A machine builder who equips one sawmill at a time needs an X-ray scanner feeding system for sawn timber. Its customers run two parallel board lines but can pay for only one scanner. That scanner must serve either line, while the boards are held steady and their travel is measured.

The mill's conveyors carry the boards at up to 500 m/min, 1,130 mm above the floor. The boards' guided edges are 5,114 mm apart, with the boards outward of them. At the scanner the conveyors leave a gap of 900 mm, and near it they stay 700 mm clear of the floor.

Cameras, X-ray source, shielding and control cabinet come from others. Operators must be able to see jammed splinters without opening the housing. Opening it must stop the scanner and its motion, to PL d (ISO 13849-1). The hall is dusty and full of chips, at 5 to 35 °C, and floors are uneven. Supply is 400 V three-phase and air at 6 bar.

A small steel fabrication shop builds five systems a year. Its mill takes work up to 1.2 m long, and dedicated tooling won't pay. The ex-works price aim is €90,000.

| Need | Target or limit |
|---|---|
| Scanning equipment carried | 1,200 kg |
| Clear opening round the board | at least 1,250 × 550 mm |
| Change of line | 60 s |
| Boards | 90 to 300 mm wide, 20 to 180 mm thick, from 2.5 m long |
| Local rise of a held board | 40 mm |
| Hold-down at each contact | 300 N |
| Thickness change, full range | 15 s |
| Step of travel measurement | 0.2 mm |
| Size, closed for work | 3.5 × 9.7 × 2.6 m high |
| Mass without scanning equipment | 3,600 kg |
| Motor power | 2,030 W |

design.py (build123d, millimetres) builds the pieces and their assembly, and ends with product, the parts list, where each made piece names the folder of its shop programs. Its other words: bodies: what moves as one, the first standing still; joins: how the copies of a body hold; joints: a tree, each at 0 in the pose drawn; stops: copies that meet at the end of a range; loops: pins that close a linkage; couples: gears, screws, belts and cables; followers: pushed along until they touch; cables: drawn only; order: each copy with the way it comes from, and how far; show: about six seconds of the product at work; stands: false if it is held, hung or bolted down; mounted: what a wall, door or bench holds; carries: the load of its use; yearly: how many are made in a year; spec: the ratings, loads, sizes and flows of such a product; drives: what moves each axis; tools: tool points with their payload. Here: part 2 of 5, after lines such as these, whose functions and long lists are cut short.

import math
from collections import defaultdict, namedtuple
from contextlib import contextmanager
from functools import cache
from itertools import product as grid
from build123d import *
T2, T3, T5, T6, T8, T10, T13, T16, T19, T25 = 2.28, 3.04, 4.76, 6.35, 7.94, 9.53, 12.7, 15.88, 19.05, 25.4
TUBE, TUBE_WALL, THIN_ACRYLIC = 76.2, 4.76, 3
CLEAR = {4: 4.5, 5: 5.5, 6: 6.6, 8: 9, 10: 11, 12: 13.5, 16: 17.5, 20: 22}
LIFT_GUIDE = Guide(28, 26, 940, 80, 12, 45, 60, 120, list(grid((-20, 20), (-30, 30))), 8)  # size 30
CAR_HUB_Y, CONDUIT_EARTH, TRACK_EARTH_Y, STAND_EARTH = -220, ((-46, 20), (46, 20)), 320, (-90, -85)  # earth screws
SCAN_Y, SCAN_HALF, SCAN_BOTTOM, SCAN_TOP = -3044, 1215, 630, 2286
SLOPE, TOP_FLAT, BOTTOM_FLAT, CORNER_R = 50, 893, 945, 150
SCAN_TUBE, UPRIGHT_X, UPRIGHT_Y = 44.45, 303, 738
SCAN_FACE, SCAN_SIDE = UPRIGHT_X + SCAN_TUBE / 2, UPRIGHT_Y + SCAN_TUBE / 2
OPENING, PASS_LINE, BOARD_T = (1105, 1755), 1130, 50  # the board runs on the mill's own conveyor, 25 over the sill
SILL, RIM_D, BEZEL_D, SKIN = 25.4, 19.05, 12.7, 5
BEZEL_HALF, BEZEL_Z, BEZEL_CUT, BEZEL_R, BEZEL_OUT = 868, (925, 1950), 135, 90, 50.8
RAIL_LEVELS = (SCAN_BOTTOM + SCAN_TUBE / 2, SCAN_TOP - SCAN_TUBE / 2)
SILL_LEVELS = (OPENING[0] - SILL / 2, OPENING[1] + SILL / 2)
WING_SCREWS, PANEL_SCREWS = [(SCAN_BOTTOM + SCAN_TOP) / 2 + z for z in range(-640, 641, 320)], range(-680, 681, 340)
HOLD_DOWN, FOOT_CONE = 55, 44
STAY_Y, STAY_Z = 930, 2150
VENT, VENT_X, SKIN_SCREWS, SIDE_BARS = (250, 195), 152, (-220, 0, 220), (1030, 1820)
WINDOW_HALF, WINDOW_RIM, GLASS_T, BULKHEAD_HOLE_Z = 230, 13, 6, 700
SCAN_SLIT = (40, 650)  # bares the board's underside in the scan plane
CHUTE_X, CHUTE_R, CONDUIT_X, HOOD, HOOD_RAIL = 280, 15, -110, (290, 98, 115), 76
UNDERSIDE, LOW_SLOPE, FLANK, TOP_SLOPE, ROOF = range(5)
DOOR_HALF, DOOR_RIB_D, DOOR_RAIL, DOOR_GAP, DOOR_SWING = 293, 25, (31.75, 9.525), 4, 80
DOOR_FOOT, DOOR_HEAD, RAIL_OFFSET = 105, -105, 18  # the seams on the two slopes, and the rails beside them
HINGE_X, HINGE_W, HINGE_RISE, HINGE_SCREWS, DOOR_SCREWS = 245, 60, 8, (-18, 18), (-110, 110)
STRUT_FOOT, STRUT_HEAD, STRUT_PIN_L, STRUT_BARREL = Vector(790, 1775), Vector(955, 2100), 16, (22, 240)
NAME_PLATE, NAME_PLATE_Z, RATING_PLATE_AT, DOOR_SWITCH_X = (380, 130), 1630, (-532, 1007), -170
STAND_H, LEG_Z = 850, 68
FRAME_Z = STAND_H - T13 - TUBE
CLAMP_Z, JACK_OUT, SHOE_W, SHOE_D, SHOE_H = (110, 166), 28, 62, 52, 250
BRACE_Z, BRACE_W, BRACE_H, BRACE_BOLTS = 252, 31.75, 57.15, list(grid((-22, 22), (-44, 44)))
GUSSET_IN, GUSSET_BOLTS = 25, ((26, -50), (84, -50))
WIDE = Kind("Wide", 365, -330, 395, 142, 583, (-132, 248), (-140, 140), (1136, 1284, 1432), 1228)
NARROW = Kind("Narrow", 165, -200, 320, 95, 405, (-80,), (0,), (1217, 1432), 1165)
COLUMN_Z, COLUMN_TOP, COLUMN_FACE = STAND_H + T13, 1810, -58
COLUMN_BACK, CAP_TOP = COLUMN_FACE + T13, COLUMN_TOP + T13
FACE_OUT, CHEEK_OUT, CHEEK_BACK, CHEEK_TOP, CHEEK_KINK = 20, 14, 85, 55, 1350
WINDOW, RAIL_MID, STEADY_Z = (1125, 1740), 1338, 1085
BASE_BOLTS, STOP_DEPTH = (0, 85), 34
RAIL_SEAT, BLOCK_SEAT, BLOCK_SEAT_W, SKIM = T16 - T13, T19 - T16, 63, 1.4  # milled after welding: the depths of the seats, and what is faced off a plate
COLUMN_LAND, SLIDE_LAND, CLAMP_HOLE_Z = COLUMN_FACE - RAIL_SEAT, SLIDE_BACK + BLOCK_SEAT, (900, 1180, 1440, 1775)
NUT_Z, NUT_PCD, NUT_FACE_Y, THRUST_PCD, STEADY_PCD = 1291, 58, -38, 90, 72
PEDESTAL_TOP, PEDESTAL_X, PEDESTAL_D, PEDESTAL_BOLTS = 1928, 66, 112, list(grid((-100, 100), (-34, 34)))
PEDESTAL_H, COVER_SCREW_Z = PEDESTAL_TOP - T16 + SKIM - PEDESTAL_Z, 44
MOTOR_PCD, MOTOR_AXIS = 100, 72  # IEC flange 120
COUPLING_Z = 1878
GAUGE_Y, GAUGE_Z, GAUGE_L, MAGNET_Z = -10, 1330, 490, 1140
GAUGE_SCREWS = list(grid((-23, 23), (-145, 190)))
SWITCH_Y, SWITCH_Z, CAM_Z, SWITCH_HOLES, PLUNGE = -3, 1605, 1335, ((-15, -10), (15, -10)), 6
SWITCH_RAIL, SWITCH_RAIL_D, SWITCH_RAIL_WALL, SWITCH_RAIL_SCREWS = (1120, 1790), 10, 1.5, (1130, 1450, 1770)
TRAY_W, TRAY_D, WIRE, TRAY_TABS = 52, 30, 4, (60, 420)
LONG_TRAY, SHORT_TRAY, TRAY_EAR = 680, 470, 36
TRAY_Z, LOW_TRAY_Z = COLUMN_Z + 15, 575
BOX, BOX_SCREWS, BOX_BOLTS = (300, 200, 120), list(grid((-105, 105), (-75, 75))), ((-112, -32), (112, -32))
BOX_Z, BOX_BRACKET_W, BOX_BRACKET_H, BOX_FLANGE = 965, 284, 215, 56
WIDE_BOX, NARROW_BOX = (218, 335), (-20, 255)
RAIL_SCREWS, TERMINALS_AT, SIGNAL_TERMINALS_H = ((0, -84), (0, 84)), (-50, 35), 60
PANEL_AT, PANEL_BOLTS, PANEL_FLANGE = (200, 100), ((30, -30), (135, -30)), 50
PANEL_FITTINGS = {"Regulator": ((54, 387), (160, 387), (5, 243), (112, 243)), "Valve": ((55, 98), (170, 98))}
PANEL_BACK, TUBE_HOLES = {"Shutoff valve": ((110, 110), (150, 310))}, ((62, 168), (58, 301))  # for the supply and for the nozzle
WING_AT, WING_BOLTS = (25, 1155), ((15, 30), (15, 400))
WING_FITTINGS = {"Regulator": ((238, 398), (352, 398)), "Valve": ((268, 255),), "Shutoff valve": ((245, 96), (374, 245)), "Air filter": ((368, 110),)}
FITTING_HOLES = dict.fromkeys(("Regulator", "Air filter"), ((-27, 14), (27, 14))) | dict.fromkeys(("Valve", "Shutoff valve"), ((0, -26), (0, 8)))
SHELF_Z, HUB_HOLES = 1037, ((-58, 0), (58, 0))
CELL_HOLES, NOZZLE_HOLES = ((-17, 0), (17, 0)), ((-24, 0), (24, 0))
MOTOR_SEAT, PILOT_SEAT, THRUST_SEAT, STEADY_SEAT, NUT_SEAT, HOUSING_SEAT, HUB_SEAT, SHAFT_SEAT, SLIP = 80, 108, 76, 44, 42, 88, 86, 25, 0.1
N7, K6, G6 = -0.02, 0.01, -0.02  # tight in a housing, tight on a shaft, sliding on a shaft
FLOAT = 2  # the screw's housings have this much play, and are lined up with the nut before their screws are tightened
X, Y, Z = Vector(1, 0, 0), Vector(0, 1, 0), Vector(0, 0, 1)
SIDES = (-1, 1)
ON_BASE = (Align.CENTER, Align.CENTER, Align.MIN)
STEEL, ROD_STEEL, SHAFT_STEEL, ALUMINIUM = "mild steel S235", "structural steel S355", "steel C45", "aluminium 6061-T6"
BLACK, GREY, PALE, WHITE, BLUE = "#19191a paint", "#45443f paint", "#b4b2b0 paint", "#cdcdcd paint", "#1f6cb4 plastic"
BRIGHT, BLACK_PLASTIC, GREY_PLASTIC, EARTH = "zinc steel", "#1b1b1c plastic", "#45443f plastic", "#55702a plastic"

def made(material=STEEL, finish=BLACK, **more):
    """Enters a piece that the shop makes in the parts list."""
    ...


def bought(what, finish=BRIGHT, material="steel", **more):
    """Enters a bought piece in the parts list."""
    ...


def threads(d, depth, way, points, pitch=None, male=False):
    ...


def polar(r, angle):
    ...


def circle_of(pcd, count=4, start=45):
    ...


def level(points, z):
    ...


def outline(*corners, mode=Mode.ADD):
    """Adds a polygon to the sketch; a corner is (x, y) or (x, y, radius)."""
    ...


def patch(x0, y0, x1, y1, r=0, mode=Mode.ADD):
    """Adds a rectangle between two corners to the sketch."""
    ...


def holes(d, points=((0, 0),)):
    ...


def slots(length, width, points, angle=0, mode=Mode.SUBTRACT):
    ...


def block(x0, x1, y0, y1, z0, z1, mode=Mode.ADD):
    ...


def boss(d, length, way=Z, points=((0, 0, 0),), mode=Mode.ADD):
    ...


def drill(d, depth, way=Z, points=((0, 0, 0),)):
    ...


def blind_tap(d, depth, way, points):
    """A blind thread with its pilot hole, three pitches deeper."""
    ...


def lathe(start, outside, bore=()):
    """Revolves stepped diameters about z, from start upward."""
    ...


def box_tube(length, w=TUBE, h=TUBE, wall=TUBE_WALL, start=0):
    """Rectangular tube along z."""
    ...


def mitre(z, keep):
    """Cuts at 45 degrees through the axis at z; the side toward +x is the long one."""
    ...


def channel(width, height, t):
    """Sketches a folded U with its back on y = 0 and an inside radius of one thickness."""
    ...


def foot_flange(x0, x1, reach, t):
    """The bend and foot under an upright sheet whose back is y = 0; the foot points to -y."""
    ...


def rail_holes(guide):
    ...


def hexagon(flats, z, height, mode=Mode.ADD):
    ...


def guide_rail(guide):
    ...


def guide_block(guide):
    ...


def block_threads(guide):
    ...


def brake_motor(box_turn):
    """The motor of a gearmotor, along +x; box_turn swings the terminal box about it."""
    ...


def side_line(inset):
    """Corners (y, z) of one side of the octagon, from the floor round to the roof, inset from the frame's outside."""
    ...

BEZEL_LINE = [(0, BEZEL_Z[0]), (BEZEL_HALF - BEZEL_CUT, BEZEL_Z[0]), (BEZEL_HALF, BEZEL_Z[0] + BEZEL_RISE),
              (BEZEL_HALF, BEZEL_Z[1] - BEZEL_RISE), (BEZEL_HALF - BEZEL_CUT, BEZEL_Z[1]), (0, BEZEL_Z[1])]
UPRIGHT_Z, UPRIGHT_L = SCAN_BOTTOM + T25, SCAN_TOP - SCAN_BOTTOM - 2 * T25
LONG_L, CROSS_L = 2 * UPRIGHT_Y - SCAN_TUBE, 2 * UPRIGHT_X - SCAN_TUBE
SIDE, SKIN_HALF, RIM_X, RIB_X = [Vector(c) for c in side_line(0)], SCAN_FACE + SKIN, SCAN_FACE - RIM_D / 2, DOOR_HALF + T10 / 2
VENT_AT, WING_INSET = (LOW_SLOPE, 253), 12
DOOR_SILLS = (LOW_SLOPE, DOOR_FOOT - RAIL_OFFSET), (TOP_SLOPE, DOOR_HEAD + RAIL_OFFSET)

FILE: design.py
DOOR_RAILS = (LOW_SLOPE, DOOR_FOOT + RAIL_OFFSET), (TOP_SLOPE, DOOR_HEAD - RAIL_OFFSET)
DOOR_BARS = tuple((FLANK, z - SIDE[FLANK].Y) for z in SIDE_BARS)
RIB_SCREWS = [(LOW_SLOPE, 170), (LOW_SLOPE, 345), *[(FLANK, at) for at in (210, 475, 740)], (TOP_SLOPE, 75), (TOP_SLOPE, -250)]
RIM_SCREWS = [(UNDERSIDE, 60), (LOW_SLOPE, 210), *[(FLANK, at) for at in (70, 340, 610, 880)], (TOP_SLOPE, 250), (ROOF, -15)]
BILGE_SCREWS, EAVE_SCREWS = [(UNDERSIDE, 25), (UNDERSIDE, 95)], [(ROOF, -35)]
CHUTE_LINE = [(-SCAN_FACE, SCAN_BOTTOM + SCAN_TUBE), (-CHUTE_X, SCAN_BOTTOM + SCAN_TUBE), (CHUTE_X, OPENING[0] - SILL - SKIN), (SCAN_FACE, OPENING[0] - SILL - SKIN)]

# A bent skin runs from spot to spot. Screws: spot and x. Windows: spot, x, size across and along
Skin = namedtuple("Skin", "start end screws windows")
HINGE_NOTCHES = [((TOP_SLOPE, DOOR_HEAD), s * HINGE_X, HINGE_W + 4, HINGE_W + 4) for s in SIDES]
VENT_SLOTS = [((LOW_SLOPE, VENT_AT[1] + at), s * VENT_X, 210, 10) for s in SIDES for at in range(-80, 81, 20)]
DOOR_SKIN = Skin((LOW_SLOPE, DOOR_FOOT + DOOR_GAP / 2), (TOP_SLOPE, DOOR_HEAD - DOOR_GAP / 2), [*grid(RIB_SCREWS, (-RIB_X, RIB_X)), *grid(DOOR_RAILS + DOOR_BARS, DOOR_SCREWS)],
                 [*HINGE_NOTCHES, *VENT_SLOTS, (DOOR_RAILS[0], 0, 19, 19)])
EAVE_SKIN = Skin((TOP_SLOPE, DOOR_HEAD + DOOR_GAP / 2), (ROOF, TOP_FLAT - SCAN_SIDE), [*grid(EAVE_SCREWS, (-RIM_X, RIM_X)), *grid(DOOR_SILLS[1:], DOOR_SCREWS)], HINGE_NOTCHES)
BILGE_SKIN = Skin((UNDERSIDE, 0), (LOW_SLOPE, DOOR_FOOT - DOOR_GAP / 2), [*grid(BILGE_SCREWS, (-RIM_X, RIM_X)), *grid(DOOR_SILLS[:1], DOOR_SCREWS)], [])
ENTRY_SKIN = BILGE_SKIN._replace(windows=[((UNDERSIDE, 62), CONDUIT_X, 220, 76)])


def side_plane(spot, inset=0, across=0):
    """At a spot on the side: x runs up the side and z outward."""
    flat, along = spot
    way = (SIDE[flat + 1] - SIDE[flat]).normalized()
    return Plane(SIDE[flat + (along < 0)] + way * along + Z * across, way, way.cross(Z)).offset(-inset)


def side_edge(start, end, inset):
    ends = [tuple(side_plane(spot, inset).origin)[:2] for spot in (start, end)]
    return [ends[0], *[(*c, CORNER_R - inset) for c in side_line(inset)[start[0] + 1:end[0] + 1]], ends[1]]


def side_band(start, end, outer, inner):
    """Sketches a band that follows the side between two insets."""
    outline(*side_edge(start, end, outer), *side_edge(start, end, inner)[::-1])


def bent_skin(skin):
    with BuildPart() as p:
        with BuildSketch():
            side_band(skin.start, skin.end, -SKIN, 0)
        extrude(amount=SKIN_HALF, both=True)
        for spot, x, across, along in skin.windows:
            with BuildSketch(side_plane(spot, 0, x)):
                RectangleRounded(along, across, 3)
        if skin.windows:
            extrude(amount=SKIN, mode=Mode.SUBTRACT)
        with Locations(*[side_plane(spot, 0, x) for spot, x in skin.screws]):
            Cylinder(CLEAR[6] / 2, SKIN, align=ON_BASE, mode=Mode.SUBTRACT)
    return p.part


HINGE_AT = side_plane((TOP_SLOPE, DOOR_HEAD), -HINGE_RISE).origin
STRUT_L = (STRUT_HEAD - STRUT_FOOT).length
STRUT_STROKE = (HINGE_AT + (STRUT_HEAD - HINGE_AT).rotate(Axis.Z, DOOR_SWING) - STRUT_FOOT).length - STRUT_L


@bought("flanged button screw ISO 7380-2 M5x12", grams=3, threads=threads(5, 12, -Z, [(0, 0, 0)], male=True))
def make_panel_screw():  # in a 6.6 hole, so that the sheet can grow
    with BuildPart() as p:
        boss(11.8, 1)
        with Locations((0, 0, 1)):
            Cone(4.6, 2.2, 1.75, align=ON_BASE)
        boss(5, 12, -Z)
        hexagon(3, 0.9, 2, Mode.SUBTRACT)
    return p.part


@made(finish=GREY)
def make_scanner_upright():
    with BuildPart() as p:
        box_tube(UPRIGHT_L, SCAN_TUBE, SCAN_TUBE, TUBE_WALL)
        drill(5, TUBE_WALL, -X, [(SCAN_TUBE / 2, 6, z - UPRIGHT_Z) for z in WING_SCREWS])
    return p.part


@made(finish=GREY, threads=threads(20, T25, Z, [(0, 0, 0)]))
def make_upright_cap():
    with BuildPart() as p:
        with BuildSketch():
            RectangleRounded(SCAN_TUBE, SCAN_TUBE, 4)
            holes(20)
        extrude(amount=T25)
    return p.part


@made(finish=GREY)
def make_scanner_rail():
    with BuildPart() as p:
        box_tube(LONG_L, SCAN_TUBE, SCAN_TUBE, TUBE_WALL, -LONG_L / 2)
        drill(5, TUBE_WALL, -X, [(SCAN_TUBE / 2, 0, z) for z in PANEL_SCREWS])
        drill(5, SCAN_TUBE, -Y, [(0, SCAN_TUBE / 2, z) for z in PANEL_SCREWS])
    return p.part


@made(finish=GREY)
def make_scanner_sill():
    with BuildPart() as p:
        box_tube(LONG_L, SILL, SILL, TUBE_WALL, -LONG_L / 2)
        drill(5, TUBE_WALL, -X, [(SILL / 2, 0, z) for z in PANEL_SCREWS])
        drill(5, TUBE_WALL, -Y, [(0, SILL / 2, z) for z in PANEL_SCREWS])
    return p.part


@made(finish=GREY)
def make_scanner_cross_rail():
    with BuildPart() as p:
        box_tube(CROSS_L, SCAN_TUBE, SCAN_TUBE, TUBE_WALL, -CROSS_L / 2)
        drill(5, TUBE_WALL, -X, [(SCAN_TUBE / 2, 0, z) for z in SKIN_SCREWS])
        drill(5, TUBE_WALL, -Y, [(0, SCAN_TUBE / 2, z) for z in SKIN_SCREWS])
    return p.part


@made(finish=GREY)
def make_scanner_cross_sill():
    with BuildPart() as p:
        box_tube(CROSS_L, SCAN_TUBE, SILL, TUBE_WALL, -CROSS_L / 2)
        drill(5, TUBE_WALL, -X, [(SCAN_TUBE / 2, 0, z) for z in SKIN_SCREWS])
    return p.part


@made(finish=GREY)
def make_scanner_rim():
    with BuildPart() as p:
        with BuildSketch():
            side_band(BILGE_SKIN.start, EAVE_SKIN.end, 0, RIM_D)
        extrude(amount=RIM_D / 2, both=True)
        drill(5, RIM_D, -Z, [side_plane(spot, WING_INSET, RIM_D / 2).origin for spot in RIM_SCREWS])
        for seat in map(side_plane, BILGE_SCREWS + EAVE_SCREWS):
            blind_tap(5, 10, -seat.z_dir, [seat.origin])
    return p.part


@made(finish=WHITE)
def make_side_bar():
    with BuildPart() as p:
        with BuildSketch():
            Rectangle(12.7, 2 * DOOR_HALF)
            holes(5, [(0, y) for y in DOOR_SCREWS])
        extrude(amount=12.7)
    return p.part


def door_rail(half, latch):
    with BuildPart() as p:
        with BuildSketch():
            Rectangle(DOOR_RAIL[0], 2 * half)
            holes(5, [(0, y) for y in DOOR_SCREWS])
            holes(6, [(0, s * HINGE_X + y) for s in SIDES for y in HINGE_SCREWS])
            if latch:
                holes(18)
        extrude(amount=DOOR_RAIL[1])
    return p.part


@made(finish=GREY)
def make_door_sill():
    return door_rail(SCAN_FACE - RIM_D, False)


@made(finish=WHITE, threads=threads(18, DOOR_RAIL[1], Z, [(0, 0, 0)]))
def make_door_rail():
    return door_rail(DOOR_HALF, True)


@made(finish=WHITE)
def make_door_rib():
    roots = [tuple(side_plane((TOP_SLOPE, at), DOOR_RIB_D / 2).origin)[:2] for at in (-260, -125)]
    with BuildPart() as p:
        with BuildSketch():
            side_band(DOOR_SKIN.start, DOOR_SKIN.end, 0, DOOR_RIB_D)
            outline(*roots, (STRUT_HEAD.X - 21, STRUT_HEAD.Y - 17, 15))  # lug for the strut
            holes(8, [STRUT_HEAD])
        extrude(amount=T10 / 2, both=True)
        for seat in map(side_plane, RIB_SCREWS):
            blind_tap(5, 10, -seat.z_dir, [seat.origin])
    return p.part


DOOR_HINGE = "steel butt hinge 60 x 60, for M6 screws"


def hinge_leaf(side, knuckles):
    """About y; the leaf runs toward x on that side."""
    block(side * 7.5, side * HINGE_W / 2, -HINGE_W / 2, HINGE_W / 2, -HINGE_RISE, SKIN - HINGE_RISE)
    for y0, y1 in knuckles:
        boss(14, y1 - y0, Y, [(0, y0, 0)])
        block(0, side * 8, y0, y1, -HINGE_RISE, SKIN - HINGE_RISE)
    drill(CLEAR[6], SKIN, Z, [(side * RAIL_OFFSET, y, -HINGE_RISE) for y in HINGE_SCREWS])


@bought(DOOR_HINGE, GREY, grams=100)
def make_fixed_leaf():
    with BuildPart() as p:
        hinge_leaf(1, [(-HINGE_W / 2, -15), (15, HINGE_W / 2)])
        boss(8, 30, Y, [(0, -15, 0)])
    return p.part


@bought(DOOR_HINGE, GREY, grams=75)
def make_door_leaf():
    with BuildPart() as p:
        hinge_leaf(-1, [(-14.9, 14.9)])
        drill(8.1, 30, Y, [(0, -15, 0)])
    return p.part


# The open door, 18 kg, turns with 132 N m; its two struts, on a lever of 105, hold 158 N m, and a sleeve on one of them holds it without gas
GAS_STRUT = "gas strut 10/22, stroke 130, 750 N, damped, with bushed eyes 10; one of each door's two comes with a self-locking sleeve fitted, 2600 N, with spring catch released by hand"


def strut_eye(z):
    boss(18, STRUT_PIN_L - 0.2, Y, [(0, 0.1 - STRUT_PIN_L / 2, z)])
    drill(10.05, STRUT_PIN_L, Y, [(0, -STRUT_PIN_L / 2, z)])


@bought(GAS_STRUT, GREY, grams=300)
def make_strut_barrel():
    with BuildPart() as p:
        lathe(0, [(10, STRUT_BARREL[0]), (22, STRUT_BARREL[1] - STRUT_BARREL[0])])
        strut_eye(0)
        drill(19, STRUT_STROKE + 20, -Z, [(0, 0, STRUT_BARREL[1] - 20)])
        drill(10.06, 20, -Z, [(0, 0, STRUT_BARREL[1])])
    return p.part


@bought(GAS_STRUT, "chrome", grams=200)
def make_strut_rod():
    piston = STRUT_BARREL[1] - 20 - STRUT_STROKE
    with BuildPart() as p:
        lathe(piston - 12, [(18.9, 12), (10, STRUT_L - piston)])
        strut_eye(STRUT_L)
    return p.part


@bought(GAS_STRUT, GREY, grams=320)
def make_strut_sleeve():
    """Stands on the rod's eye and slides over the barrel; when the door is open, it catches on the barrel's end."""
    mouth, neck, eye = STRUT_BARREL[1] + 2 - STRUT_STROKE, STRUT_L - 25, STRUT_L - 9
    with BuildPart() as p:
        lathe(mouth, [(28, neck - mouth), (14, eye - neck)], [(24, neck - 8 - mouth), (10, eye - neck + 8)])
    return p.part


@bought("shoulder screw ISO 7379 10 x 16, M8, class 12.9, thread cut to 10", grams=25, threads=threads(8, 10, -Z, [(0, 0, -STRUT_PIN_L)], male=True))
def make_strut_pin():  # cut short to pass the scanner's rim
    with BuildPart() as p:
        boss(16, 7)
        boss(9.98, STRUT_PIN_L, -Z)
        boss(8, STRUT_PIN_L + 10, -Z)
        hexagon(5, 3, 5, Mode.SUBTRACT)
    return p.part


@made(finish=GREY)
def make_strut_lug():
    y, z, _ = STRUT_FOOT
    with BuildPart() as p:
        with BuildSketch():
            outline((SCAN_SIDE, z - 28), (y + 14, z - 12, 8), (y + 14, z + 12, 8), (SCAN_SIDE, z + 28))
            holes(8, [STRUT_FOOT])
        extrude(amount=T10 / 2, both=True)
    return p.part


DOOR_LATCH = "quarter-turn cam lock M18x1 for a square key, with its own detents"


@bought(DOOR_LATCH, grams=25, threads=threads(18, 9, Z, [(0, 0, 0)], male=True))
def make_lock_body():
    with BuildPart() as p:
        hexagon(22, -4, 4)
        boss(18, 9)
        drill(10.1, 13, Z, [(0, 0, -4)])
    return p.part


@bought(DOOR_LATCH, grams=45)
def make_lock_tongue():
    with BuildPart() as p:
        lathe(-8, [(10, 17.1), (15, 3)])
        block(-4, 4, -4, 4, 12, 20)
        block(-38, 10, -9, 9, -8.1, -4.1)
        with BuildSketch(Plane.YZ.offset(-38)):  # its nose rides up behind the sill
            outline((-9, -4.1), (9, -4.1), (9, -2), (3, -0.1), (-3, -0.1), (-9, -2))
        extrude(amount=15, dir=X)
    return p.part


@made(ROD_STEEL, GREY)
def make_bezel_rim():
    with BuildPart() as p:
        with BuildLine():
            FilletPolyline(*BEZEL_LINE, radius=BEZEL_R)
        with BuildSketch(Plane(BEZEL_LINE[0], z_dir=X)):
            Circle(BEZEL_D / 2)
        sweep()
    return p.part


@made(ROD_STEEL, GREY)
def make_bezel_stud():
    with BuildPart() as p:
        boss(BEZEL_D, BEZEL_OUT)
    return p.part


@made(finish=GREY)
def make_bezel_lintel():
    top, slope = BEZEL_Z[1] - 62, math.radians(SLOPE)
    inner = lambda z: BEZEL_HALF - BEZEL_CUT + 4 + (BEZEL_Z[1] - z) / math.tan(slope)
    low = OPENING[1] + 50
    with BuildPart() as p:
        with BuildSketch():
            outline((-inner(low), low), (inner(low), low), (inner(top), top), (-inner(top), top))
        extrude(amount=T2)
    return p.part


@made(finish=GREY)
def make_side_stay():  # braces the rim at the door's hinges
    (ya, za), (yb, zb) = side_line(RIM_D)[3:5]
    rim = lambda y: (y, za + (y - ya) * (zb - za) / (yb - ya))
    with BuildPart() as p:
        with BuildSketch():
            outline((SCAN_SIDE, STAY_Z - 10), rim(STAY_Y + 6), rim(STAY_Y - 6), (SCAN_SIDE, STAY_Z + 10))
        extrude(amount=T5 / 2, both=True)
    return p.part


def camera_window():
    patch(WINDOW_RIM - WINDOW_HALF, OPENING[0] + WINDOW_RIM, WINDOW_HALF - WINDOW_RIM, OPENING[1] - WINDOW_RIM, 4, Mode.SUBTRACT)


@made(finish=GREY)
def make_window_frame():
    with BuildPart() as p:
        with BuildSketch():
            patch(-WINDOW_HALF, OPENING[0], WINDOW_HALF, OPENING[1])
            camera_window()
        extrude(amount=T3)
    return p.part


@bought(f"toughened glass 450 x 630 x {GLASS_T}", "clear", "glass", grams=4250)
def make_camera_glass():  # lies between its frame and the bulkhead
    with BuildPart() as p:
        Box(450, 630, GLASS_T, align=ON_BASE)
    return p.part


@made(finish=GREY)
def make_scanner_grating():
    with BuildPart() as p:
        with BuildSketch():
            Rectangle(2 * SCAN_FACE - 2 * SILL, LONG_L - 4)
            with GridLocations(196, 175, 3, 8):
                RectangleRounded(172, 155, 6, mode=Mode.SUBTRACT)
            Rectangle(*SCAN_SLIT, mode=Mode.SUBTRACT)
        extrude(amount=T3)
    return p.part


WING_HOLES = [(UPRIGHT_Y + 6, z) for z in WING_SCREWS] + [tuple(side_plane(spot, WING_INSET).origin)[:2] for spot in RIM_SCREWS]
ROOF_HOLES = [*grid(SKIN_SCREWS, (-UPRIGHT_Y, UPRIGHT_Y)), *grid((-UPRIGHT_X, UPRIGHT_X), PANEL_SCREWS)]
BULKHEAD_HOLES = list(grid(SKIN_SCREWS, RAIL_LEVELS + SILL_LEVELS))
CHUTE_SCREW_X = (-UPRIGHT_X, SCAN_FACE - SILL / 2)


@made("acrylic", "clear")
def make_bulkhead():  # shuts a camera bay off from the board's tunnel
    with BuildPart() as p:
        with BuildSketch():
            patch(-CROSS_L / 2 - 7, SCAN_BOTTOM + 1, CROSS_L / 2 + 7, SCAN_TOP - 1, 3)
            camera_window()
            holes(CLEAR[6], [*BULKHEAD_HOLES, (0, BULKHEAD_HOLE_Z)])
        extrude(amount=SKIN)
    return p.part


@made("acrylic", "clear")
def make_chip_chute():  # falls at 35 degrees under the grating, to the outlet panel
    (x0, low), (x1, _), (x2, high), (x3, _) = CHUTE_LINE
    back = SKIN * math.tan(math.atan2(high - low, x2 - x1) / 2)
    with BuildPart() as p:
        with BuildSketch():
            outline((x0, low), (x1, low, CHUTE_R + SKIN), (x2, high, CHUTE_R), (x3, high),
                    (x3, high + SKIN), (x2 - back, high + SKIN, CHUTE_R + SKIN), (x1 - back, low + SKIN, CHUTE_R), (x0, low + SKIN))
        extrude(amount=LONG_L / 2 - 2, both=True)
        drill(CLEAR[6], SKIN, Y, [(x, y, z) for x, y in zip(CHUTE_SCREW_X, (low, high)) for z in PANEL_SCREWS])
    return p.part


@made("acrylic", "clear")
def make_wing_panel():
    line = side_line(0)
    with BuildPart() as p:
        with BuildSketch():
            outline((UPRIGHT_Y - 6, SCAN_BOTTOM), *[(*c, CORNER_R) for c in line[1:-1]], (UPRIGHT_Y - 6, SCAN_TOP))
            holes(CLEAR[6], WING_HOLES)
        extrude(amount=SKIN)
    return p.part


def face_panel(z0, z1, rows, outlets=()):
    with BuildPart() as p:
        with BuildSketch():
            patch(-LONG_L / 2 + 2, z0, LONG_L / 2 - 2, z1, 3)
            holes(CLEAR[6], grid(PANEL_SCREWS, rows))
            for y in outlets:
                patch(y - 150, z0 + SCAN_TUBE + SKIN, y + 150, z0 + 180, 10, Mode.SUBTRACT)
        extrude(amount=SKIN)
    return p.part


@made("acrylic", "clear")
def make_upper_panel():
    return face_panel(OPENING[1], SCAN_TOP, (SILL_LEVELS[1], RAIL_LEVELS[1]))


@made("acrylic", "clear")
def make_lower_panel():
    return face_panel(SCAN_BOTTOM, OPENING[0], (RAIL_LEVELS[0], SILL_LEVELS[0]))


@made("acrylic", "clear")
def make_outlet_panel():  # lets the chips out on the side away from the cable chain
    return face_panel(SCAN_BOTTOM, OPENING[0], (RAIL_LEVELS[0], SILL_LEVELS[0]), [y + PANEL_SCREWS.step / 2 for y in PANEL_SCREWS[:-1]])


@made("acrylic", "clear")
def make_roof_panel():
    with BuildPart() as p:
        with BuildSketch():
            Rectangle(2 * SCAN_FACE, LONG_L)
            Rectangle(CROSS_L - 20, 2 * UPRIGHT_Y + 22)
            holes(CLEAR[6], ROOF_HOLES)
        extrude(amount=SKIN)
    return p.part


@made("acrylic", "clear")
def make_side_skin():
    return bent_skin(DOOR_SKIN)


@made("acrylic", "clear")
def make_eave_skin():
    return bent_skin(EAVE_SKIN)


@made("acrylic", "clear")
def make_bilge_skin():
    return bent_skin(BILGE_SKIN)


@made("acrylic", "clear")
def make_entry_skin():  # open over the terminals
    return bent_skin(ENTRY_SKIN)


@made("acrylic", "clear")
def make_name_plate():
    with BuildPart() as p:
        with BuildSketch():
            RectangleRounded(*NAME_PLATE, 4)
        extrude(amount=THIN_ACRYLIC)
    return p.part


@made(finish=GREY)
def make_rating_plate():
    with BuildPart() as p:
        with BuildSketch():
            RectangleRounded(80, 42, 5)
        extrude(amount=T2)
    return p.part


@made(finish=GREY)
def make_terminal_hood():  # behind the scanner's glands, open to the camera bay above it
    with BuildPart() as p:
        with BuildSketch():
            channel(*HOOD[:2], T3)
        extrude(amount=HOOD[2], dir=Z)
        drill(4, T3, Y, [(x, 0, HOOD_RAIL) for _, x in RAIL_SCREWS])
    return p.part


@made(finish=GREY)
def make_hood_end():
    with BuildPart() as p:
        with BuildSketch():
            patch(-HOOD[0] / 2, 0, HOOD[0] / 2, HOOD[1], 2)
        extrude(amount=T3)
    return p.part


@made("acrylic", GREY_PLASTIC)
def make_vent_frame():  # cemented to the skin, and grows with it
    with BuildPart() as p:
        with BuildSketch():
            RectangleRounded(VENT[0] + 20, VENT[1] + 20, 8)
            RectangleRounded(*VENT, 4, mode=Mode.SUBTRACT)
        extrude(amount=THIN_ACRYLIC)
    return p.part


@bought("lifting eye bolt DIN 580 M20", grams=450, threads=threads(20, 30, -Z, [(0, 0, 0)], male=True))
def make_lifting_eye():
    with BuildPart() as p:
        with Locations((0, 0, 37)):
            Torus(28, 8, rotation=(0, 90, 0))
        boss(40, 10)
        boss(20, 30, -Z)
    return p.part


@bought("levelling foot M20 x 240, class 8.8, with fixed conical base and spanner flats", grams=640, threads=threads(20, 215, Z, [(0, 0, 25)], male=True))
def make_levelling_screw():
    """Stands on the carriage and turns freely in its clamp: with both nuts slack, a turn lifts the scanner's corner by 2.5."""
    with BuildPart() as p:
        with BuildSketch(Plane.XZ):
            outline((0, 0), (FOOT_CONE / 2 - 2, 0), (FOOT_CONE / 2 - 2, 2), (10, FOOT_CONE / 2 - 10), (10, 240), (0, 240))
        revolve(axis=Axis.Z)
        for s in SIDES:
            block(s * 7.5, s * 11, -10, 10, 60, 76, Mode.SUBTRACT)
    return p.part


@made(finish=GREY)
def make_scanner_foot():  # clamps the levelling screw's base; it lies sunk side down
    with BuildPart() as p:
        with BuildSketch():
            patch(-31, -85, 31, 40, 8)
            holes(CLEAR[16], [(0, -HOLD_DOWN)])
        extrude(amount=T25)
        with Locations((0, 0, T25)):
            CounterSinkHole(CLEAR[20] / 2, FOOT_CONE / 2, counter_sink_angle=90)
    return p.part


# ---------------------------------------------------------------- Stands

@made()
def make_foot_plate():
    with BuildPart() as p:
        with BuildSketch():
            outline((-36, -36, 5), (155, -36, 8), (155, 38, 8), (38, 38, 5), (38, 155, 8), (-36, 155, 8))
            holes(CLEAR[16], [(125, 0), (0, 125)])  # for M16 floor anchors
        extrude(amount=T8)
    return p.part


SHOE_SLOT = (35, 215)


@made()
def make_leg_shoe():
    with BuildPart() as p:
        with BuildSketch():
            channel(SHOE_W, SHOE_D, T5)
        extrude(amount=SHOE_H)
        with BuildSketch(Plane.XZ):
            slots(SHOE_SLOT[1] - SHOE_SLOT[0], CLEAR[10], [(0, sum(SHOE_SLOT) / 2)], 90, Mode.ADD)
        extrude(amount=-T5, mode=Mode.SUBTRACT)
    return p.part


@made()
def make_nut_bar():
    with BuildPart() as p:
        with BuildSketch():
            patch(-16, CLAMP_Z[0] - 18, 16, CLAMP_Z[1] + 18, 4)
            holes(10, [(0, z) for z in CLAMP_Z])
        extrude(amount=T13)
    return p.part


def leg(brace_side):
    """The clamp bolts are on +y; brace_side is the face that takes the brace."""
    across = brace_side.cross(Z)
    with BuildPart() as p:
        box_tube(FRAME_Z - LEG_Z)
        drill(CLEAR[10], TUBE_WALL, -Y, [(0, TUBE / 2, z - LEG_Z) for z in CLAMP_Z])
        drill(10, TUBE_WALL, -brace_side, [brace_side * (TUBE / 2) + across * u + Z * (BRACE_Z - LEG_Z + v) for u, v in BRACE_BOLTS])
    return p.part


@made()
def make_left_leg():
    return leg(-X)


@made()
def make_right_leg():
    return leg(X)


@made()
def make_narrow_leg():
    return leg(-Y)


@made(threads=threads(12, T13, Z, [(0, JACK_OUT, 0)]))
def make_jack_tab():
    with BuildPart() as p:
        with BuildSketch():
            outline((-32, 0), (32, 0), (32, 48, 14), (-32, 48, 14))
            holes(12, [(0, JACK_OUT)])
        extrude(amount=T13)
    return p.part


def knee(reach, drop, lip, top=0):
    """Sketches a corner gusset with a hollow edge, below y = top and right of x = 0."""
    with BuildLine(mode=Mode.PRIVATE) as edge:
        Polyline((10, -drop), (0, -drop), (0, top), (reach, top), (reach, -lip))
        RadiusArc((10, -drop), (reach, -lip), 1.1 * max(reach, drop - lip))
    make_face(edge.edges())


@made()
def make_bolted_gusset():
    with BuildPart() as p:
        with BuildSketch():
            knee(132, 195, 62, -8)
            holes(CLEAR[10], GUSSET_BOLTS)
        extrude(amount=T8)
    return p.part


@made()
def make_gusset_lug():
    with BuildPart() as p:
        with BuildSketch():
            outline((8, 0), (8, -68, 5), (104, -68, 5), (160, -12), (160, 0))
            holes(10, GUSSET_BOLTS)
        extrude(amount=T13)
    return p.part


@made()
def make_welded_gusset():
    with BuildPart() as p:
        with BuildSketch():
            knee(84, 150, 35)
        extrude(amount=T8)
    return p.part


def frame_tube(length, tray=None):
    """Mitred at both ends, the long face toward +x; tray is the length of the tray that it carries."""
    with BuildPart() as p:
        box_tube(length + 2, start=-length / 2 - 1)
        for s in SIDES:
            mitre(s * (length - TUBE) / 2, -s)
        if tray:
            drill(5, TUBE_WALL, -X, [(TUBE / 2, 0, z - tray / 2) for z in TRAY_TABS])
    return p.part


@made()
def make_wide_end_tube():
    return frame_tube(2 * WIDE.half, LONG_TRAY)


@made()
def make_wide_side_tube():
    return frame_tube(WIDE.back - WIDE.front, LONG_TRAY)


@made()
def make_narrow_end_tube():
    return frame_tube(2 * NARROW.half)


@made()
def make_narrow_side_tube():
    return frame_tube(NARROW.back - NARROW.front)


def brace_length(kind):
    return (2 * kind.half if kind is WIDE else kind.back - kind.front) - 2 * (TUBE + T6 + T5)


def brace(kind):
    with BuildPart() as p:
        box_tube(brace_length(kind), BRACE_W, BRACE_H)
    return p.part


@made()
def make_wide_brace():
    return brace(WIDE)


@made()
def make_narrow_brace():
    return brace(NARROW)


@made()
def make_brace_plate():
    with BuildPart() as p:
        with BuildSketch():
            RectangleRounded(74, 120, 6)
            holes(CLEAR[10], [*BRACE_BOLTS, (0, 0)])
        extrude(amount=T5)
    return p.part


@made()
def make_brace_pad():  # tapped in line with the leg's wall
    with BuildPart() as p:
        with BuildSketch():
            RectangleRounded(66, 112, 6)
            holes(10, BRACE_BOLTS)
        extrude(amount=T6)
    return p.part


@made()
def make_tray_strap():
    with BuildPart() as p:
        with BuildSketch():
            patch(-10, 0, 10, SHORT_TRAY, 3)
            holes(5, [(0, y) for y in TRAY_TABS])
        extrude(amount=T6)
    return p.part


def base_bolts(kind):
    return [(s * (kind.rail + 38), y) for s in SIDES for y in BASE_BOLTS]


def shelf_bolts(kind):
    return [(x, -302) for x in (-186, -62, 62, 186)] + [(s * 186, -142) for s in SIDES] if kind is WIDE else [(s * 135, -165) for s in SIDES]


def stand_top(kind, box, more=()):
    with BuildPart() as p:
        with BuildSketch():
            patch(-kind.half, kind.front, kind.half, kind.back, 4)
            holes(10, base_bolts(kind) + shelf_bolts(kind))
            holes(8, [*[(box[0] + x, box[1] + y) for x, y in BOX_BOLTS], *more])
            holes(6, [Vector(box) + Vector(STAND_EARTH)])
        extrude(amount=T13)
    return p.part


@made()
def make_wide_stand_top():  # the valve panel fits on either side
    return stand_top(WIDE, WIDE_BOX, [(s * (PANEL_AT[0] + x), PANEL_AT[1] + y) for s in SIDES for x, y in PANEL_BOLTS])


@made()
def make_narrow_stand_top():
    return stand_top(NARROW, NARROW_BOX)


# ---------------------------------------------------------------- Columns
# Upright plates are drawn at their height above the floor

def cutter_notches(kind):  # the cutter of the rails' seats runs out through these
    for s in SIDES:
        patch(s * (kind.rail - 17), COLUMN_FACE - 30, s * (kind.rail + 26), COLUMN_FACE + 2, 2, Mode.SUBTRACT)


def clamp_holes(kind):  # hold the column on the mill
    return list(grid((32 - kind.rail, kind.rail - 32), CLAMP_HOLE_Z))


def column_base(kind):
    with BuildPart() as p:
        with BuildSketch():
            patch(-kind.rail - 55, -75, kind.rail + 55, 104, 8)
            cutter_notches(kind)
            holes(CLEAR[10], base_bolts(kind))
        extrude(amount=T13)
    return p.part


def column_face(kind):
    """Each rail lies on a seat and against a shoulder; all four faces are milled in one set-up after welding."""
    edge = kind.rail + FACE_OUT
    with BuildPart() as p:
        with BuildSketch():
            patch(-edge, COLUMN_Z, edge, COLUMN_TOP)
            patch(45 - kind.rail, WINDOW[0], kind.rail - 45, WINDOW[1], 40, Mode.SUBTRACT)
            holes(8, [(s * kind.rail, RAIL_MID + z) for s in SIDES for z in rail_holes(LIFT_GUIDE)])
            holes(CLEAR[6], clamp_holes(kind))
        extrude(amount=T16)
        for s in SIDES:
            block(s * (kind.rail - LIFT_GUIDE.rail_w / 2), s * edge, COLUMN_Z, COLUMN_TOP, T16 - RAIL_SEAT, T16, Mode.SUBTRACT)
    return p.part


def column_cap(kind):
    with BuildPart() as p:
        with BuildSketch():
            patch(-kind.rail - 22, -64, kind.rail + 22, 62, 5)
            cutter_notches(kind)
            holes(THRUST_SEAT)
            holes(6, circle_of(THRUST_PCD))
            holes(10, PEDESTAL_BOLTS)
        extrude(amount=T13)
    return p.part


def column_shelf(kind):
    half = kind.rail + CHEEK_OUT - T10
    with BuildPart() as p:
        with BuildSketch():
            outline((10 - half, COLUMN_BACK), (half - 10, COLUMN_BACK), (half, COLUMN_BACK + 10), (half, 60), (-half, 60), (-half, COLUMN_BACK + 10))
            holes(STEADY_SEAT)
            holes(6, circle_of(STEADY_PCD))
        extrude(amount=T13)
    return p.part


@made()
def make_wide_column_base():
    return column_base(WIDE)


@made()
def make_narrow_column_base():
    return column_base(NARROW)


@made()
def make_wide_column_face():
    return column_face(WIDE)


@made()
def make_narrow_column_face():
    return column_face(NARROW)


@made()
def make_wide_column_cap():
    return column_cap(WIDE)


@made()
def make_narrow_column_cap():
    return column_cap(NARROW)


@made()
def make_wide_column_shelf():
    return column_shelf(WIDE)


@made()
def make_narrow_column_shelf():
    return column_shelf(NARROW)


def stop_bar(half):
    with BuildPart() as p:
        with BuildSketch():
            outline((-half, 0), (half, 0), (half, STOP_DEPTH, 5), (-half, STOP_DEPTH, 5))
        extrude(amount=T19)
    return p.part


@made()
def make_wide_stop_bar():
    return stop_bar(WIDE.rail - LIFT_GUIDE.block_w / 2 - 3)


@made()
def make_narrow_stop_bar():
    return stop_bar(NARROW.rail - LIFT_GUIDE.block_w / 2 - 3)


@made()
def make_stop_lug():
    return stop_bar(40)


def column_cheek(taps):
    with BuildPart() as p:
        with BuildSketch():
            outline((COLUMN_BACK, COLUMN_Z), (CHEEK_BACK, COLUMN_Z), (CHEEK_BACK, CHEEK_KINK), (CHEEK_TOP, COLUMN_TOP), (COLUMN_BACK, COLUMN_TOP))
            for d, points in taps.items():
                holes(d, points)
        extrude(amount=T10)
        blind_tap(5, 10, -X, [(CHEEK_BACK, TRAY_Z + z, T10 / 2) for z in TRAY_TABS])
    return p.part


@made()
def make_gauge_cheek():
    return column_cheek({5: [(GAUGE_Y + y, GAUGE_Z + z) for y, z in GAUGE_SCREWS]})


@made()
def make_switch_cheek():
    return column_cheek({5: [(SWITCH_Y + SWITCH_HOLES[0][1], z) for z in SWITCH_RAIL_SCREWS], 8: [(WING_AT[0] + y, WING_AT[1] + z) for y, z in WING_BOLTS]})


@bought("C rail 20 x 10 x 670, slot 10", grams=380)
def make_switch_rail():  # the limit switches slide on it, to suit the mill's pass line
    wall, d = SWITCH_RAIL_WALL, SWITCH_RAIL_D
    with BuildPart() as p:
        block(-10, 10, *SWITCH_RAIL, 0, d)
        block(wall - 10, 10 - wall, *SWITCH_RAIL, wall, d - wall, Mode.SUBTRACT)
        block(-5, 5, *SWITCH_RAIL, wall, d, Mode.SUBTRACT)
        drill(CLEAR[5], wall, Z, [(0, y, 0) for y in SWITCH_RAIL_SCREWS])
    return p.part


@bought("sliding block M5 for C rail 20 x 10", grams=8, threads=threads(5, 4, -Z, [(0, 0, 0)]))
def make_rail_slider():
    with BuildPart() as p:
        block(-9, 9, -8, 8, -4, 0)
        drill(5, 4, -Z)
    return p.part

@bought("linear guide size 30, rail and blocks", grams=4200)
def make_lift_rail():
    return guide_rail(LIFT_GUIDE)


@bought("linear guide size 30, rail and blocks", grams=1160, threads=block_threads(LIFT_GUIDE))
def make_lift_block():
    return guide_block(LIFT_GUIDE)


# Turned pieces: where they start on z, their outside steps and their bore
THRUST_HOUSING = (-42, [(THRUST_SEAT - FLOAT, 42), (PILOT_SEAT - SLIP, 8)], [(36, 22), (47 + N7, 28)])  # seat for two bearings 7204
STEADY_HOUSING = (-4, [(STEADY_SEAT - FLOAT, 4), (86, 8), (56, 44)], [(36, 40), (42 + N7, 16)])  # seat for a bearing 6004, in which the screw's end slides


@made(finish="blackened steel")
def make_thrust_housing():
    with BuildPart() as p:
        lathe(*THRUST_HOUSING)
        drill(CLEAR[6] + FLOAT, 8, Z, level(circle_of(THRUST_PCD), 0))
    return p.part


@made(finish=BRIGHT)
def make_thrust_cover():
    with BuildPart() as p:
        with BuildSketch():
            Circle(53)
            holes(41)
            holes(CLEAR[6], circle_of(THRUST_PCD))
        extrude(amount=T5)
    return p.part


@made(finish="blackened steel")
def make_steady_housing():
    with BuildPart() as p:
        lathe(*STEADY_HOUSING)
        drill(CLEAR[6] + FLOAT, 8, Z, level(circle_of(STEADY_PCD), 0))
    return p.part


LEAD_SCREW = "lead screw Tr30x6 with machined ends and bronze flange nut"
SCREW_Z, THRUST_Z = STEADY_Z + T13 + 36, CAP_TOP - 20
SCREW_BODY = THRUST_Z - SCREW_Z


@bought(LEAD_SCREW, grams=3400, threads=threads(20, 13, Z, [(0, 0, SCREW_BODY + 28)], 1, True))
def make_lift_screw():
    end = COUPLING_Z - 9 - SCREW_Z
    with BuildPart() as p:
        lathe(0, [(20 + G6, 16), (26, 4), (30, SCREW_BODY - 20), (20 + K6, 41), (16, end - SCREW_BODY - 41)])
        screw_key(Mode.SUBTRACT)
    return p.part


def screw_key(mode=Mode.ADD):
    with BuildSketch(Plane.YZ.offset(5), mode=Mode.PRIVATE) as key, Locations((0, COUPLING_Z - 21 - SCREW_Z)):
        SlotOverall(20, 5, rotation=90)
    extrude(key.sketch, 5, mode=mode)


@bought("parallel key DIN 6885 A 5 x 5 x 20", grams=4)
def make_screw_key():
    with BuildPart() as p:
        screw_key()
    return p.part


@bought(LEAD_SCREW, BRIGHT, "phosphor bronze", grams=620)
def make_lift_nut():
    with BuildPart() as p:
        lathe(-32, [(NUT_SEAT - SLIP, 32), (72, 14)], [(30.1, 46)])
        drill(CLEAR[6], 14, Z, level(circle_of(NUT_PCD), 0))
    return p.part


def slotted_nut(d, outside, face, height):
    with BuildPart() as p:
        boss(face, 1)
        boss(outside, height - 1, Z, [(0, 0, 1)])
        drill(d, height)
        with PolarLocations(outside / 2, 4):
            Box(4, 5, 2 * height, mode=Mode.SUBTRACT)
    return p.part


@bought("self-locking slotted ring, size KM4, M20x1", grams=20, threads=threads(20, 6, Z, [(0, 0, 0)], 1))
def make_screw_lock_ring():
    return slotted_nut(20, 32, 26, 6)


COUPLING = "jaw coupling 40 x 66, keyed hubs 16 and 20, with spider"


def coupling_hub(bore, key, keyway):
    """The middle of the coupling is z = 0."""
    with BuildPart() as p:
        boss(40, 40, Z, [(0, 0, -7)])
        with BuildSketch(Plane.XY.offset(-7)):
            for at in (30, 150, 270):
                outline((0, 0), polar(40, at + 20), polar(40, at + 100))
            Circle(10.5)
        extrude(amount=15, mode=Mode.SUBTRACT)
        drill(bore, 33)
        block(0, keyway, -key / 2, key / 2, 8, 33, Mode.SUBTRACT)
        drill(5, 15, -Y, [(0, 20, 20)])
        drill(5, 15, Y, [(0, -20, 20)])
    return p.part


def hub_threads(depth):
    return [t for s in SIDES for t in threads(5, depth, Y * -s, [(0, s * 20, 20)])]


@bought(COUPLING, "aluminium", "aluminium", grams=80, threads=hub_threads(12))
def make_screw_coupling_hub():
    return coupling_hub(16, 5, 10.3)


@bought(COUPLING, "aluminium", "aluminium", grams=75, threads=hub_threads(10))
def make_motor_coupling_hub():
    return coupling_hub(20, 6, 12.8)


@bought(COUPLING, "#c0281e plastic", "TPU", grams=8)
def make_coupling_spider():
    with BuildPart() as p:
        with BuildSketch():
            for at in range(0, 360, 60):
                outline((0, 0), polar(20, at - 10), polar(20, at + 10))
            Circle(10.4)
        extrude(amount=8, both=True)
    return p.part


LIFT_DRIVE = "right-angle gear motor 400 V 0.37 kW 10:1 with brake and thermal protector"


@bought(LIFT_DRIVE, PALE, "aluminium", grams=12500)
def make_lift_gearmotor():
    motor = brake_motor(0)
    with BuildPart() as p:
        lathe(-3, [(MOTOR_SEAT - SLIP, 3), (120, 9), (64, 16), (78, 96), (48, 2)])
        boss(7, 2, Z, level(circle_of(63), 121))  # cover screws
        boss(56, 130, X, [(-68, 0, MOTOR_AXIS)])
        block(-52, 52, -4, 4, 9, 118)
        block(-4, 4, -52, 52, 9, 118)
        add(Pos(0, 0, MOTOR_AXIS) * motor)
        drill(CLEAR[6], 9, Z, level(circle_of(MOTOR_PCD), 0))
        drill(35.1, 93, Z, [(0, 0, -3)])
    return p.part


@bought(LIFT_DRIVE, grams=750)
def make_lift_output():
    with BuildPart() as p:
        lathe(-40, [(20, 40), (35, 89.9)])
        block(0, 12.5, -3, 3, -38, -8)  # key, DIN 6885
    return p.part


@made()
def make_pedestal_foot():  # its seat, bored in line with the motor's after welding, centres the pedestal on the screw's housing
    with BuildPart() as p:
        with BuildSketch():
            RectangleRounded(232, 124, 8)
            holes(PILOT_SEAT)
            holes(CLEAR[10] + FLOAT, PEDESTAL_BOLTS)
        extrude(amount=T10 - SKIM)
    return p.part


@made()
def make_pedestal_wall():
    with BuildPart() as p:
        with BuildSketch():
            patch(-PEDESTAL_D / 2, 0, PEDESTAL_D / 2, PEDESTAL_H)
        extrude(amount=T13)
        for s in SIDES:
            blind_tap(5, 12, X * -s, [(s * PEDESTAL_D / 2, COVER_SCREW_Z, T13 / 2)])
    return p.part


@made()
def make_pedestal_top():
    with BuildPart() as p:
        with BuildSketch():
            RectangleRounded(2 * (PEDESTAL_X + T13), 122, 5)
            holes(MOTOR_SEAT)
            holes(6, circle_of(MOTOR_PCD))
        extrude(amount=T16 - SKIM)
    return p.part


def pedestal_cover(t):
    side = [(98, 1), (98, 5, 5), (PEDESTAL_X + T13 + 4, 26, 20), (PEDESTAL_X + T13, PEDESTAL_H - 1, 4)]
    with BuildPart() as p:
        with BuildSketch():
            outline(*side, *[(-c[0], *c[1:]) for c in side[::-1]])
            holes(CLEAR[5], [(s * (PEDESTAL_X + T13 / 2), COVER_SCREW_Z) for s in SIDES])
        extrude(amount=t)
    return p.part


@made()
def make_pedestal_cover():
    return pedestal_cover(T2)


@made("acrylic", "clear")
def make_coupling_guard():
    return pedestal_cover(THIN_ACRYLIC)


@bought("inductive position transducer, 430 stroke with 30 dead at each end, 24 V, with clamps", PALE, "aluminium", grams=750)
def make_height_gauge():
    with BuildPart() as p:
        with BuildSketch(Plane.XZ):
            outline((-17, 0), (17, 0), (17, 33, 7), (-17, 33, 7))
        extrude(amount=GAUGE_L / 2, both=True)
        for _, y in GAUGE_SCREWS[:2]:
            block(-30, 30, y - 8, y + 8, 0, 12)
        boss(14, 12, -Y, [(0, -GAUGE_L / 2, 17)])  # M12 plug
        drill(CLEAR[5], 12, Z, level(GAUGE_SCREWS, 0))
    return p.part


@bought("floating position marker for the transducer", PALE, "PA6", grams=25, threads=threads(4, 10, -Z, [(s * 9, 0, 0) for s in SIDES]))
def make_gauge_marker():
    with BuildPart() as p:
        block(-16, 16, -9, 9, -19, 0)
        drill(4, 10, -Z, [(s * 9, 0, 0) for s in SIDES])
    return p.part


# ---------------------------------------------------------------- Boxes, air fittings and sensors

@made()
def make_box_bracket():
    with BuildPart() as p:
        with BuildSketch(Plane((0, 0, 4 * T3), x_dir=-X)):
            channel(BOX_BRACKET_W, BOX_FLANGE, T3)
        extrude(amount=BOX_BRACKET_H - 4 * T3)
        foot_flange(4 * T3 - BOX_BRACKET_W / 2, BOX_BRACKET_W / 2 - 4 * T3, BOX_FLANGE, T3)
        drill(CLEAR[8], T3, Z, level(BOX_BOLTS, 0))
        drill(CLEAR[6], T3, -Y, [(x, 0, BOX_Z - STAND_H + z) for x, z in BOX_SCREWS])
    return p.part


JUNCTION_BOX = "steel enclosure 300 x 200 x 120, IP66, with gasketed lid and multi-hole cable glands"
# On the side wall: y and z of each gland and inlet, and y of its terminals
BOX_GLANDS = {"motor": (-78, 30, -65), "earth": (-52, 30, -34), "valves": (-26, 30, 6), "bus": (0, 30, 22), "gauge": (26, 30, 37), "switches": (52, 30, 53), "cell": (78, 30, 68)}
BOX_INLETS = {"Box inlet": (-60, 76, -53), "Bus inlet": (0, 76, 22), "Signal inlet": (60, 76, 53)}
INLET_SPOTS, BOX_BOSS = [(-BOX[0] / 2, y, z) for y, z, _ in BOX_INLETS.values()], 9


@bought(JUNCTION_BOX, WHITE, grams=2300, threads=threads(6, 10, Z, level(BOX_SCREWS, 0)) + threads(20, 7, X, INLET_SPOTS, 1.5)
        + threads(4, 7, -Z, level(RAIL_SCREWS, BOX_BOSS)))
def make_junction_box():
    w, h, d = BOX
    with BuildPart() as p:
        with BuildSketch():
            RectangleRounded(w, h, 4)
        extrude(amount=d - 14)
        block(1.5 - w / 2, w / 2 - 1.5, 1.5 - h / 2, h / 2 - 1.5, 1.5, d, Mode.SUBTRACT)
        boss(14, 12, Z, level(BOX_SCREWS, 0))
        drill(6, 10, Z, level(BOX_SCREWS, 0))
        boss(22, 12, -X, [(-w / 2, y, z) for y, z, _ in BOX_GLANDS.values()])
        drill(13, 14, -X, [(2 - w / 2, y, z) for y, z, _ in BOX_GLANDS.values()])
        boss(28, 7, X, INLET_SPOTS)
        drill(20, 7, X, INLET_SPOTS)
        boss(12, BOX_BOSS, Z, level(RAIL_SCREWS, 0))
        drill(4, 7, -Z, level(RAIL_SCREWS, BOX_BOSS))
    return p.part


@bought(JUNCTION_BOX, WHITE, grams=800)
def make_junction_box_lid():
    w, h, d = BOX
    with BuildPart() as p:
        with BuildSketch(Plane.XY.offset(d - 14)):
            RectangleRounded(w, h, 4)
        extrude(amount=14)
        fillet(p.edges().group_by(Axis.Z)[-1], 2)
        block(1.5 - w / 2, w / 2 - 1.5, 1.5 - h / 2, h / 2 - 1.5, 0, d - 2, Mode.SUBTRACT)
        boss(10, 1, Z, level(grid((15 - w / 2, w / 2 - 15), (15 - h / 2, h / 2 - 15)), d))  # quarter-turn fasteners
    return p.part


@bought("DIN rail 35 x 7.5, 182 long", grams=60)
def make_terminal_rail():  # EN 60715
    side = [(13.5, 0), (13.5, 6.5), (17.5, 6.5), (17.5, 7.5), (12.5, 7.5), (12.5, 1)]
    with BuildPart() as p:
        with BuildSketch(Plane.XZ):
            outline(*side, *[(-x, z) for x, z in side[::-1]])
        extrude(amount=91, both=True)
        drill(CLEAR[4], 1, Z, level(RAIL_SCREWS, 0))
    return p.part


def terminal_row(count, pitch):
    """Blocks along y between two end clips, snapped onto the rail."""
    foot = [(16, 7.5), (16, 19), (17.5, 19), (17.5, 6.5), (16.9, 6.5), (17.7, 4), (18.8, 4), (18.8, 22)]
    with BuildSketch(Plane.XZ, mode=Mode.PRIVATE) as section:
        outline(*foot, *[(-x, z) for x, z in foot[::-1]])
    extrude(section.sketch, count * pitch / 2 + 3, both=True)
    with Locations((0, 0, 22)), GridLocations(1, pitch, 1, count):
        Box(50, pitch - 0.6, 24, align=ON_BASE)


@bought("terminal block 800 V, 8 poles with earth, between two end clips", "grey plastic", "PA6", grams=110)
def make_power_terminals():
    with BuildPart() as p:
        terminal_row(8, 6.2)
    return p.part


@bought("two-level terminal block for 24 V signals, 28 poles, between two end clips", "grey plastic", "PA6", grams=190)
def make_terminal_blocks():
    count, pitch = 14, 5.2
    with BuildPart() as p:
        terminal_row(count, pitch)
        block(-14, 14, -count * pitch / 2, count * pitch / 2, 22, SIGNAL_TERMINALS_H)
    return p.part


def socket(d, pins):
    """A panel connector with a thread M20 x 1.5; pins lists its circles of contacts."""
    with BuildPart() as p:
        lathe(-7, [(20, 7), (27, 4), (d, 16)])
        drill(0.8 * d, 12, -Z, [(0, 0, 20)])
        for pin, spots in pins:
            boss(pin, 8, Z, level(spots, 8))
    return p.part


SOCKET_THREAD = threads(20, 7, -Z, [(0, 0, 0)], 1.5, True)


@bought("keyed M23 motor connector, supply inlet 400 V: three phases, earth and four contacts for brake and protector", grams=70, threads=SOCKET_THREAD)
def make_box_inlet():
    return socket(23, [(2, circle_of(12)), (1, circle_of(13, start=0))])


@bought("keyed M23 signal connector, supply inlet 24 V DC, 19 contacts", grams=65, threads=SOCKET_THREAD)
def make_signal_inlet():
    return socket(23, [(1, [(0, 0), *circle_of(7, 6, 0), *circle_of(13, 12, 0)])])


@bought("M12 fieldbus connector, D-coded, 4 contacts", grams=35, threads=SOCKET_THREAD)
def make_bus_inlet():
    return socket(12, [(1, circle_of(5))])


def fitting_holes(fittings):
    return [(x + u, y + v) for name, spots in fittings.items() for x, y in spots for u, v in FITTING_HOLES[name]]


PANEL_W, AIR_INLET = 205, (24, 38)
PANEL_EDGE = [(PANEL_W, 4 * T5), (PANEL_W, 445, 10), (-9, 445, 10), (-9, 310, 5), (-38, 310, 10), (-38, 180, 10), (0, 150), (0, 4 * T5)]


@made()
def make_valve_panel():
    with BuildPart() as p:
        with BuildSketch(Plane.XZ):
            outline(*PANEL_EDGE)
            holes(4, fitting_holes(PANEL_FITTINGS | PANEL_BACK))
            holes(CLEAR[16], [AIR_INLET, *TUBE_HOLES])
        extrude(amount=T5)
        foot_flange(0, PANEL_W, PANEL_FLANGE, T5)
        drill(CLEAR[8], T5, Z, level(PANEL_BOLTS, 0))
        mirror(about=Plane.YZ, mode=Mode.REPLACE)
    return p.part


@made()
def make_valve_wing():
    with BuildPart() as p:
        with BuildSketch():
            outline((0, 0), (412, 0, 15), (412, 470, 15), (35, 470), (35, 415), (0, 415), (0, 180), (72, 180, 5), (72, 100, 5), (0, 100))
            patch(108, 168, 150, 304, 6, Mode.SUBTRACT)
            holes(4, fitting_holes(WING_FITTINGS))
            holes(CLEAR[8], WING_BOLTS)
        extrude(amount=T5)
    return p.part


@bought("push-in bulkhead union for 8 mm tube, air inlet", grams=35, threads=threads(16, 24, -Z, [(0, 0, 0)], 1, True))
def make_air_inlet():
    with BuildPart() as p:
        hexagon(22, 0, 5)
        boss(16, 38, Z, [(0, 0, -24)])
        drill(8, 38, Z, [(0, 0, -24)])
    return p.part


@bought("push-in rubber grommet for 8 mm tube, hole 17.5 in a 4.8 panel", "black rubber", "rubber", grams=3)
def make_grommet():
    with BuildPart() as p:
        lathe(-3, [(19, 3), (CLEAR[16], T5), (22, 3)], [(10, T5 + 6)])
    return p.part


def regulator_body():
    block(-33, 33, 6, 22, 0, 3)
    block(-20, 20, -24, 12, 0, 46)
    boss(32, 42, Y, [(0, 12, 26)])  # knob
    boss(34, 12, Z, [(0, -6, 46)])  # gauge
    boss(13, 64, X, [(-32, -10, 26)])  # push-in fittings for 8 mm tube
    drill(CLEAR[4], 3, Z, level(FITTING_HOLES["Regulator"], 0))


@bought("pressure regulator G1/4, 0.5 to 7 bar, with gauge and twin push-in fittings", PALE, "aluminium", grams=250)
def make_regulator():
    with BuildPart() as p:
        regulator_body()
        boss(36, 24, -Y, [(0, -24, 25)])
    return p.part


@bought("filter regulator G1/4 with bowl and gauge", PALE, "aluminium", grams=380)
def make_air_filter():
    with BuildPart() as p:
        regulator_body()
        boss(36, 100, -Y, [(0, -24, 25)])
        boss(12, 118, -Y, [(0, -24, 25)])
    return p.part


VALVE = "5/2 solenoid valve G1/8, 24 V 2 W, with push-in fittings and silencers"
SHUTOFF_VALVE = "3/2 solenoid valve G1/8, normally closed, 24 V 2 W, with push-in fittings and silencer"


def valve_body():
    with BuildPart() as p:
        block(-16, 16, -42, 24, 0, 21)
        block(-11, 11, 24, 56, 0, 26)  # coil and plug
        drill(CLEAR[4], 21, Z, level(FITTING_HOLES["Valve"], 0))
        block(-16, 16, -38, 20, 0, 2, Mode.SUBTRACT)
    return p.part


def valve_fittings(outlets, supply_and_exhausts):
    with BuildPart() as p:
        block(-18, 18, -38, 20, 0, 2)
        for s, ports in zip(SIDES, (outlets, supply_and_exhausts)):
            block(s * 16, s * 18, -38, 20, 0, 18)
            boss(12, 14, X * s, [(s * 18, y, 11) for y in ports])
        drill(CLEAR[4], 2, Z, level(FITTING_HOLES["Valve"], 0))
    return p.part


@bought(VALVE, PALE, "aluminium", grams=190)
def make_valve():
    return valve_body()


@bought(VALVE, BLUE, "PA6", grams=25)
def make_valve_fittings():
    return valve_fittings((-20, 2), (-30, -9, 12))


@bought(SHUTOFF_VALVE, PALE, "aluminium", grams=170)
def make_shutoff_valve():
    body = valve_body()
    with BuildPart() as p:
        add(body)
        boss(10, 8, -Y, [(0, -42, 11)])  # silencer
    return p.part


@bought(SHUTOFF_VALVE, BLUE, "PA6", grams=20)
def make_shutoff_valve_fittings():
    return valve_fittings((-9,), (-9,))


SHELF_RIB_X, SHELF_Y, SHELF_RIB_H = 150, -232, SHELF_Z - STAND_H - T10
# From the fence, the rollers lie at 8 to 70: a board 75 wide covers all
CELL_AT, NOZZLE_AT = {WIDE: (100, -530), NARROW: (100, -345)}, {WIDE: (100, -200), NARROW: (90, -200)}
FENCE_X, FENCE_FACE, FENCE_H, FENCE_HALF = 45, -562, 100, 180
FLARE, FLARE_L, FLARE_R = 15, 100, 12  # each end leads a board in from 25 off its line
FENCE_BOLTS = [(s * x, y) for s in SIDES for x, y in ((40, -195), (95, -275))]


@made()
def make_wide_shelf_base():
    with BuildPart() as p:
        with BuildSketch():
            patch(-204, -319, 204, -125, 8)
            patch(-110, -210, 110, -150, 15, Mode.SUBTRACT)
            holes(CLEAR[10], shelf_bolts(WIDE))
        extrude(amount=T10)
    return p.part


@made()
def make_shelf_rib():
    with BuildPart() as p:
        with BuildSketch():
            patch(-72, 0, 72, SHELF_RIB_H)
            holes(280, [(s * 196, SHELF_RIB_H / 2 + 4) for s in SIDES])
        extrude(amount=T10 / 2, both=True)
    return p.part


@made()
def make_shelf_web():
    with BuildPart() as p:
        with BuildSketch():
            patch(T10 / 2 - SHELF_RIB_X, 0, SHELF_RIB_X - T10 / 2, SHELF_RIB_H)
            holes(64, [(90, 92)])
        extrude(amount=T10 / 2, both=True)
    return p.part


@made()
def make_wide_shelf():
    with BuildPart() as p:
        with BuildSketch():
            patch(-170, SHELF_Y - 76, 170, SHELF_Y + 76, 6)
            holes(10, FENCE_BOLTS)
        extrude(amount=T13)
    return p.part


def cell_holes(kind):
    holes(4, [Vector(at[kind]) + Vector(p) for at, spots in ((CELL_AT, CELL_HOLES), (NOZZLE_AT, NOZZLE_HOLES)) for p in spots])
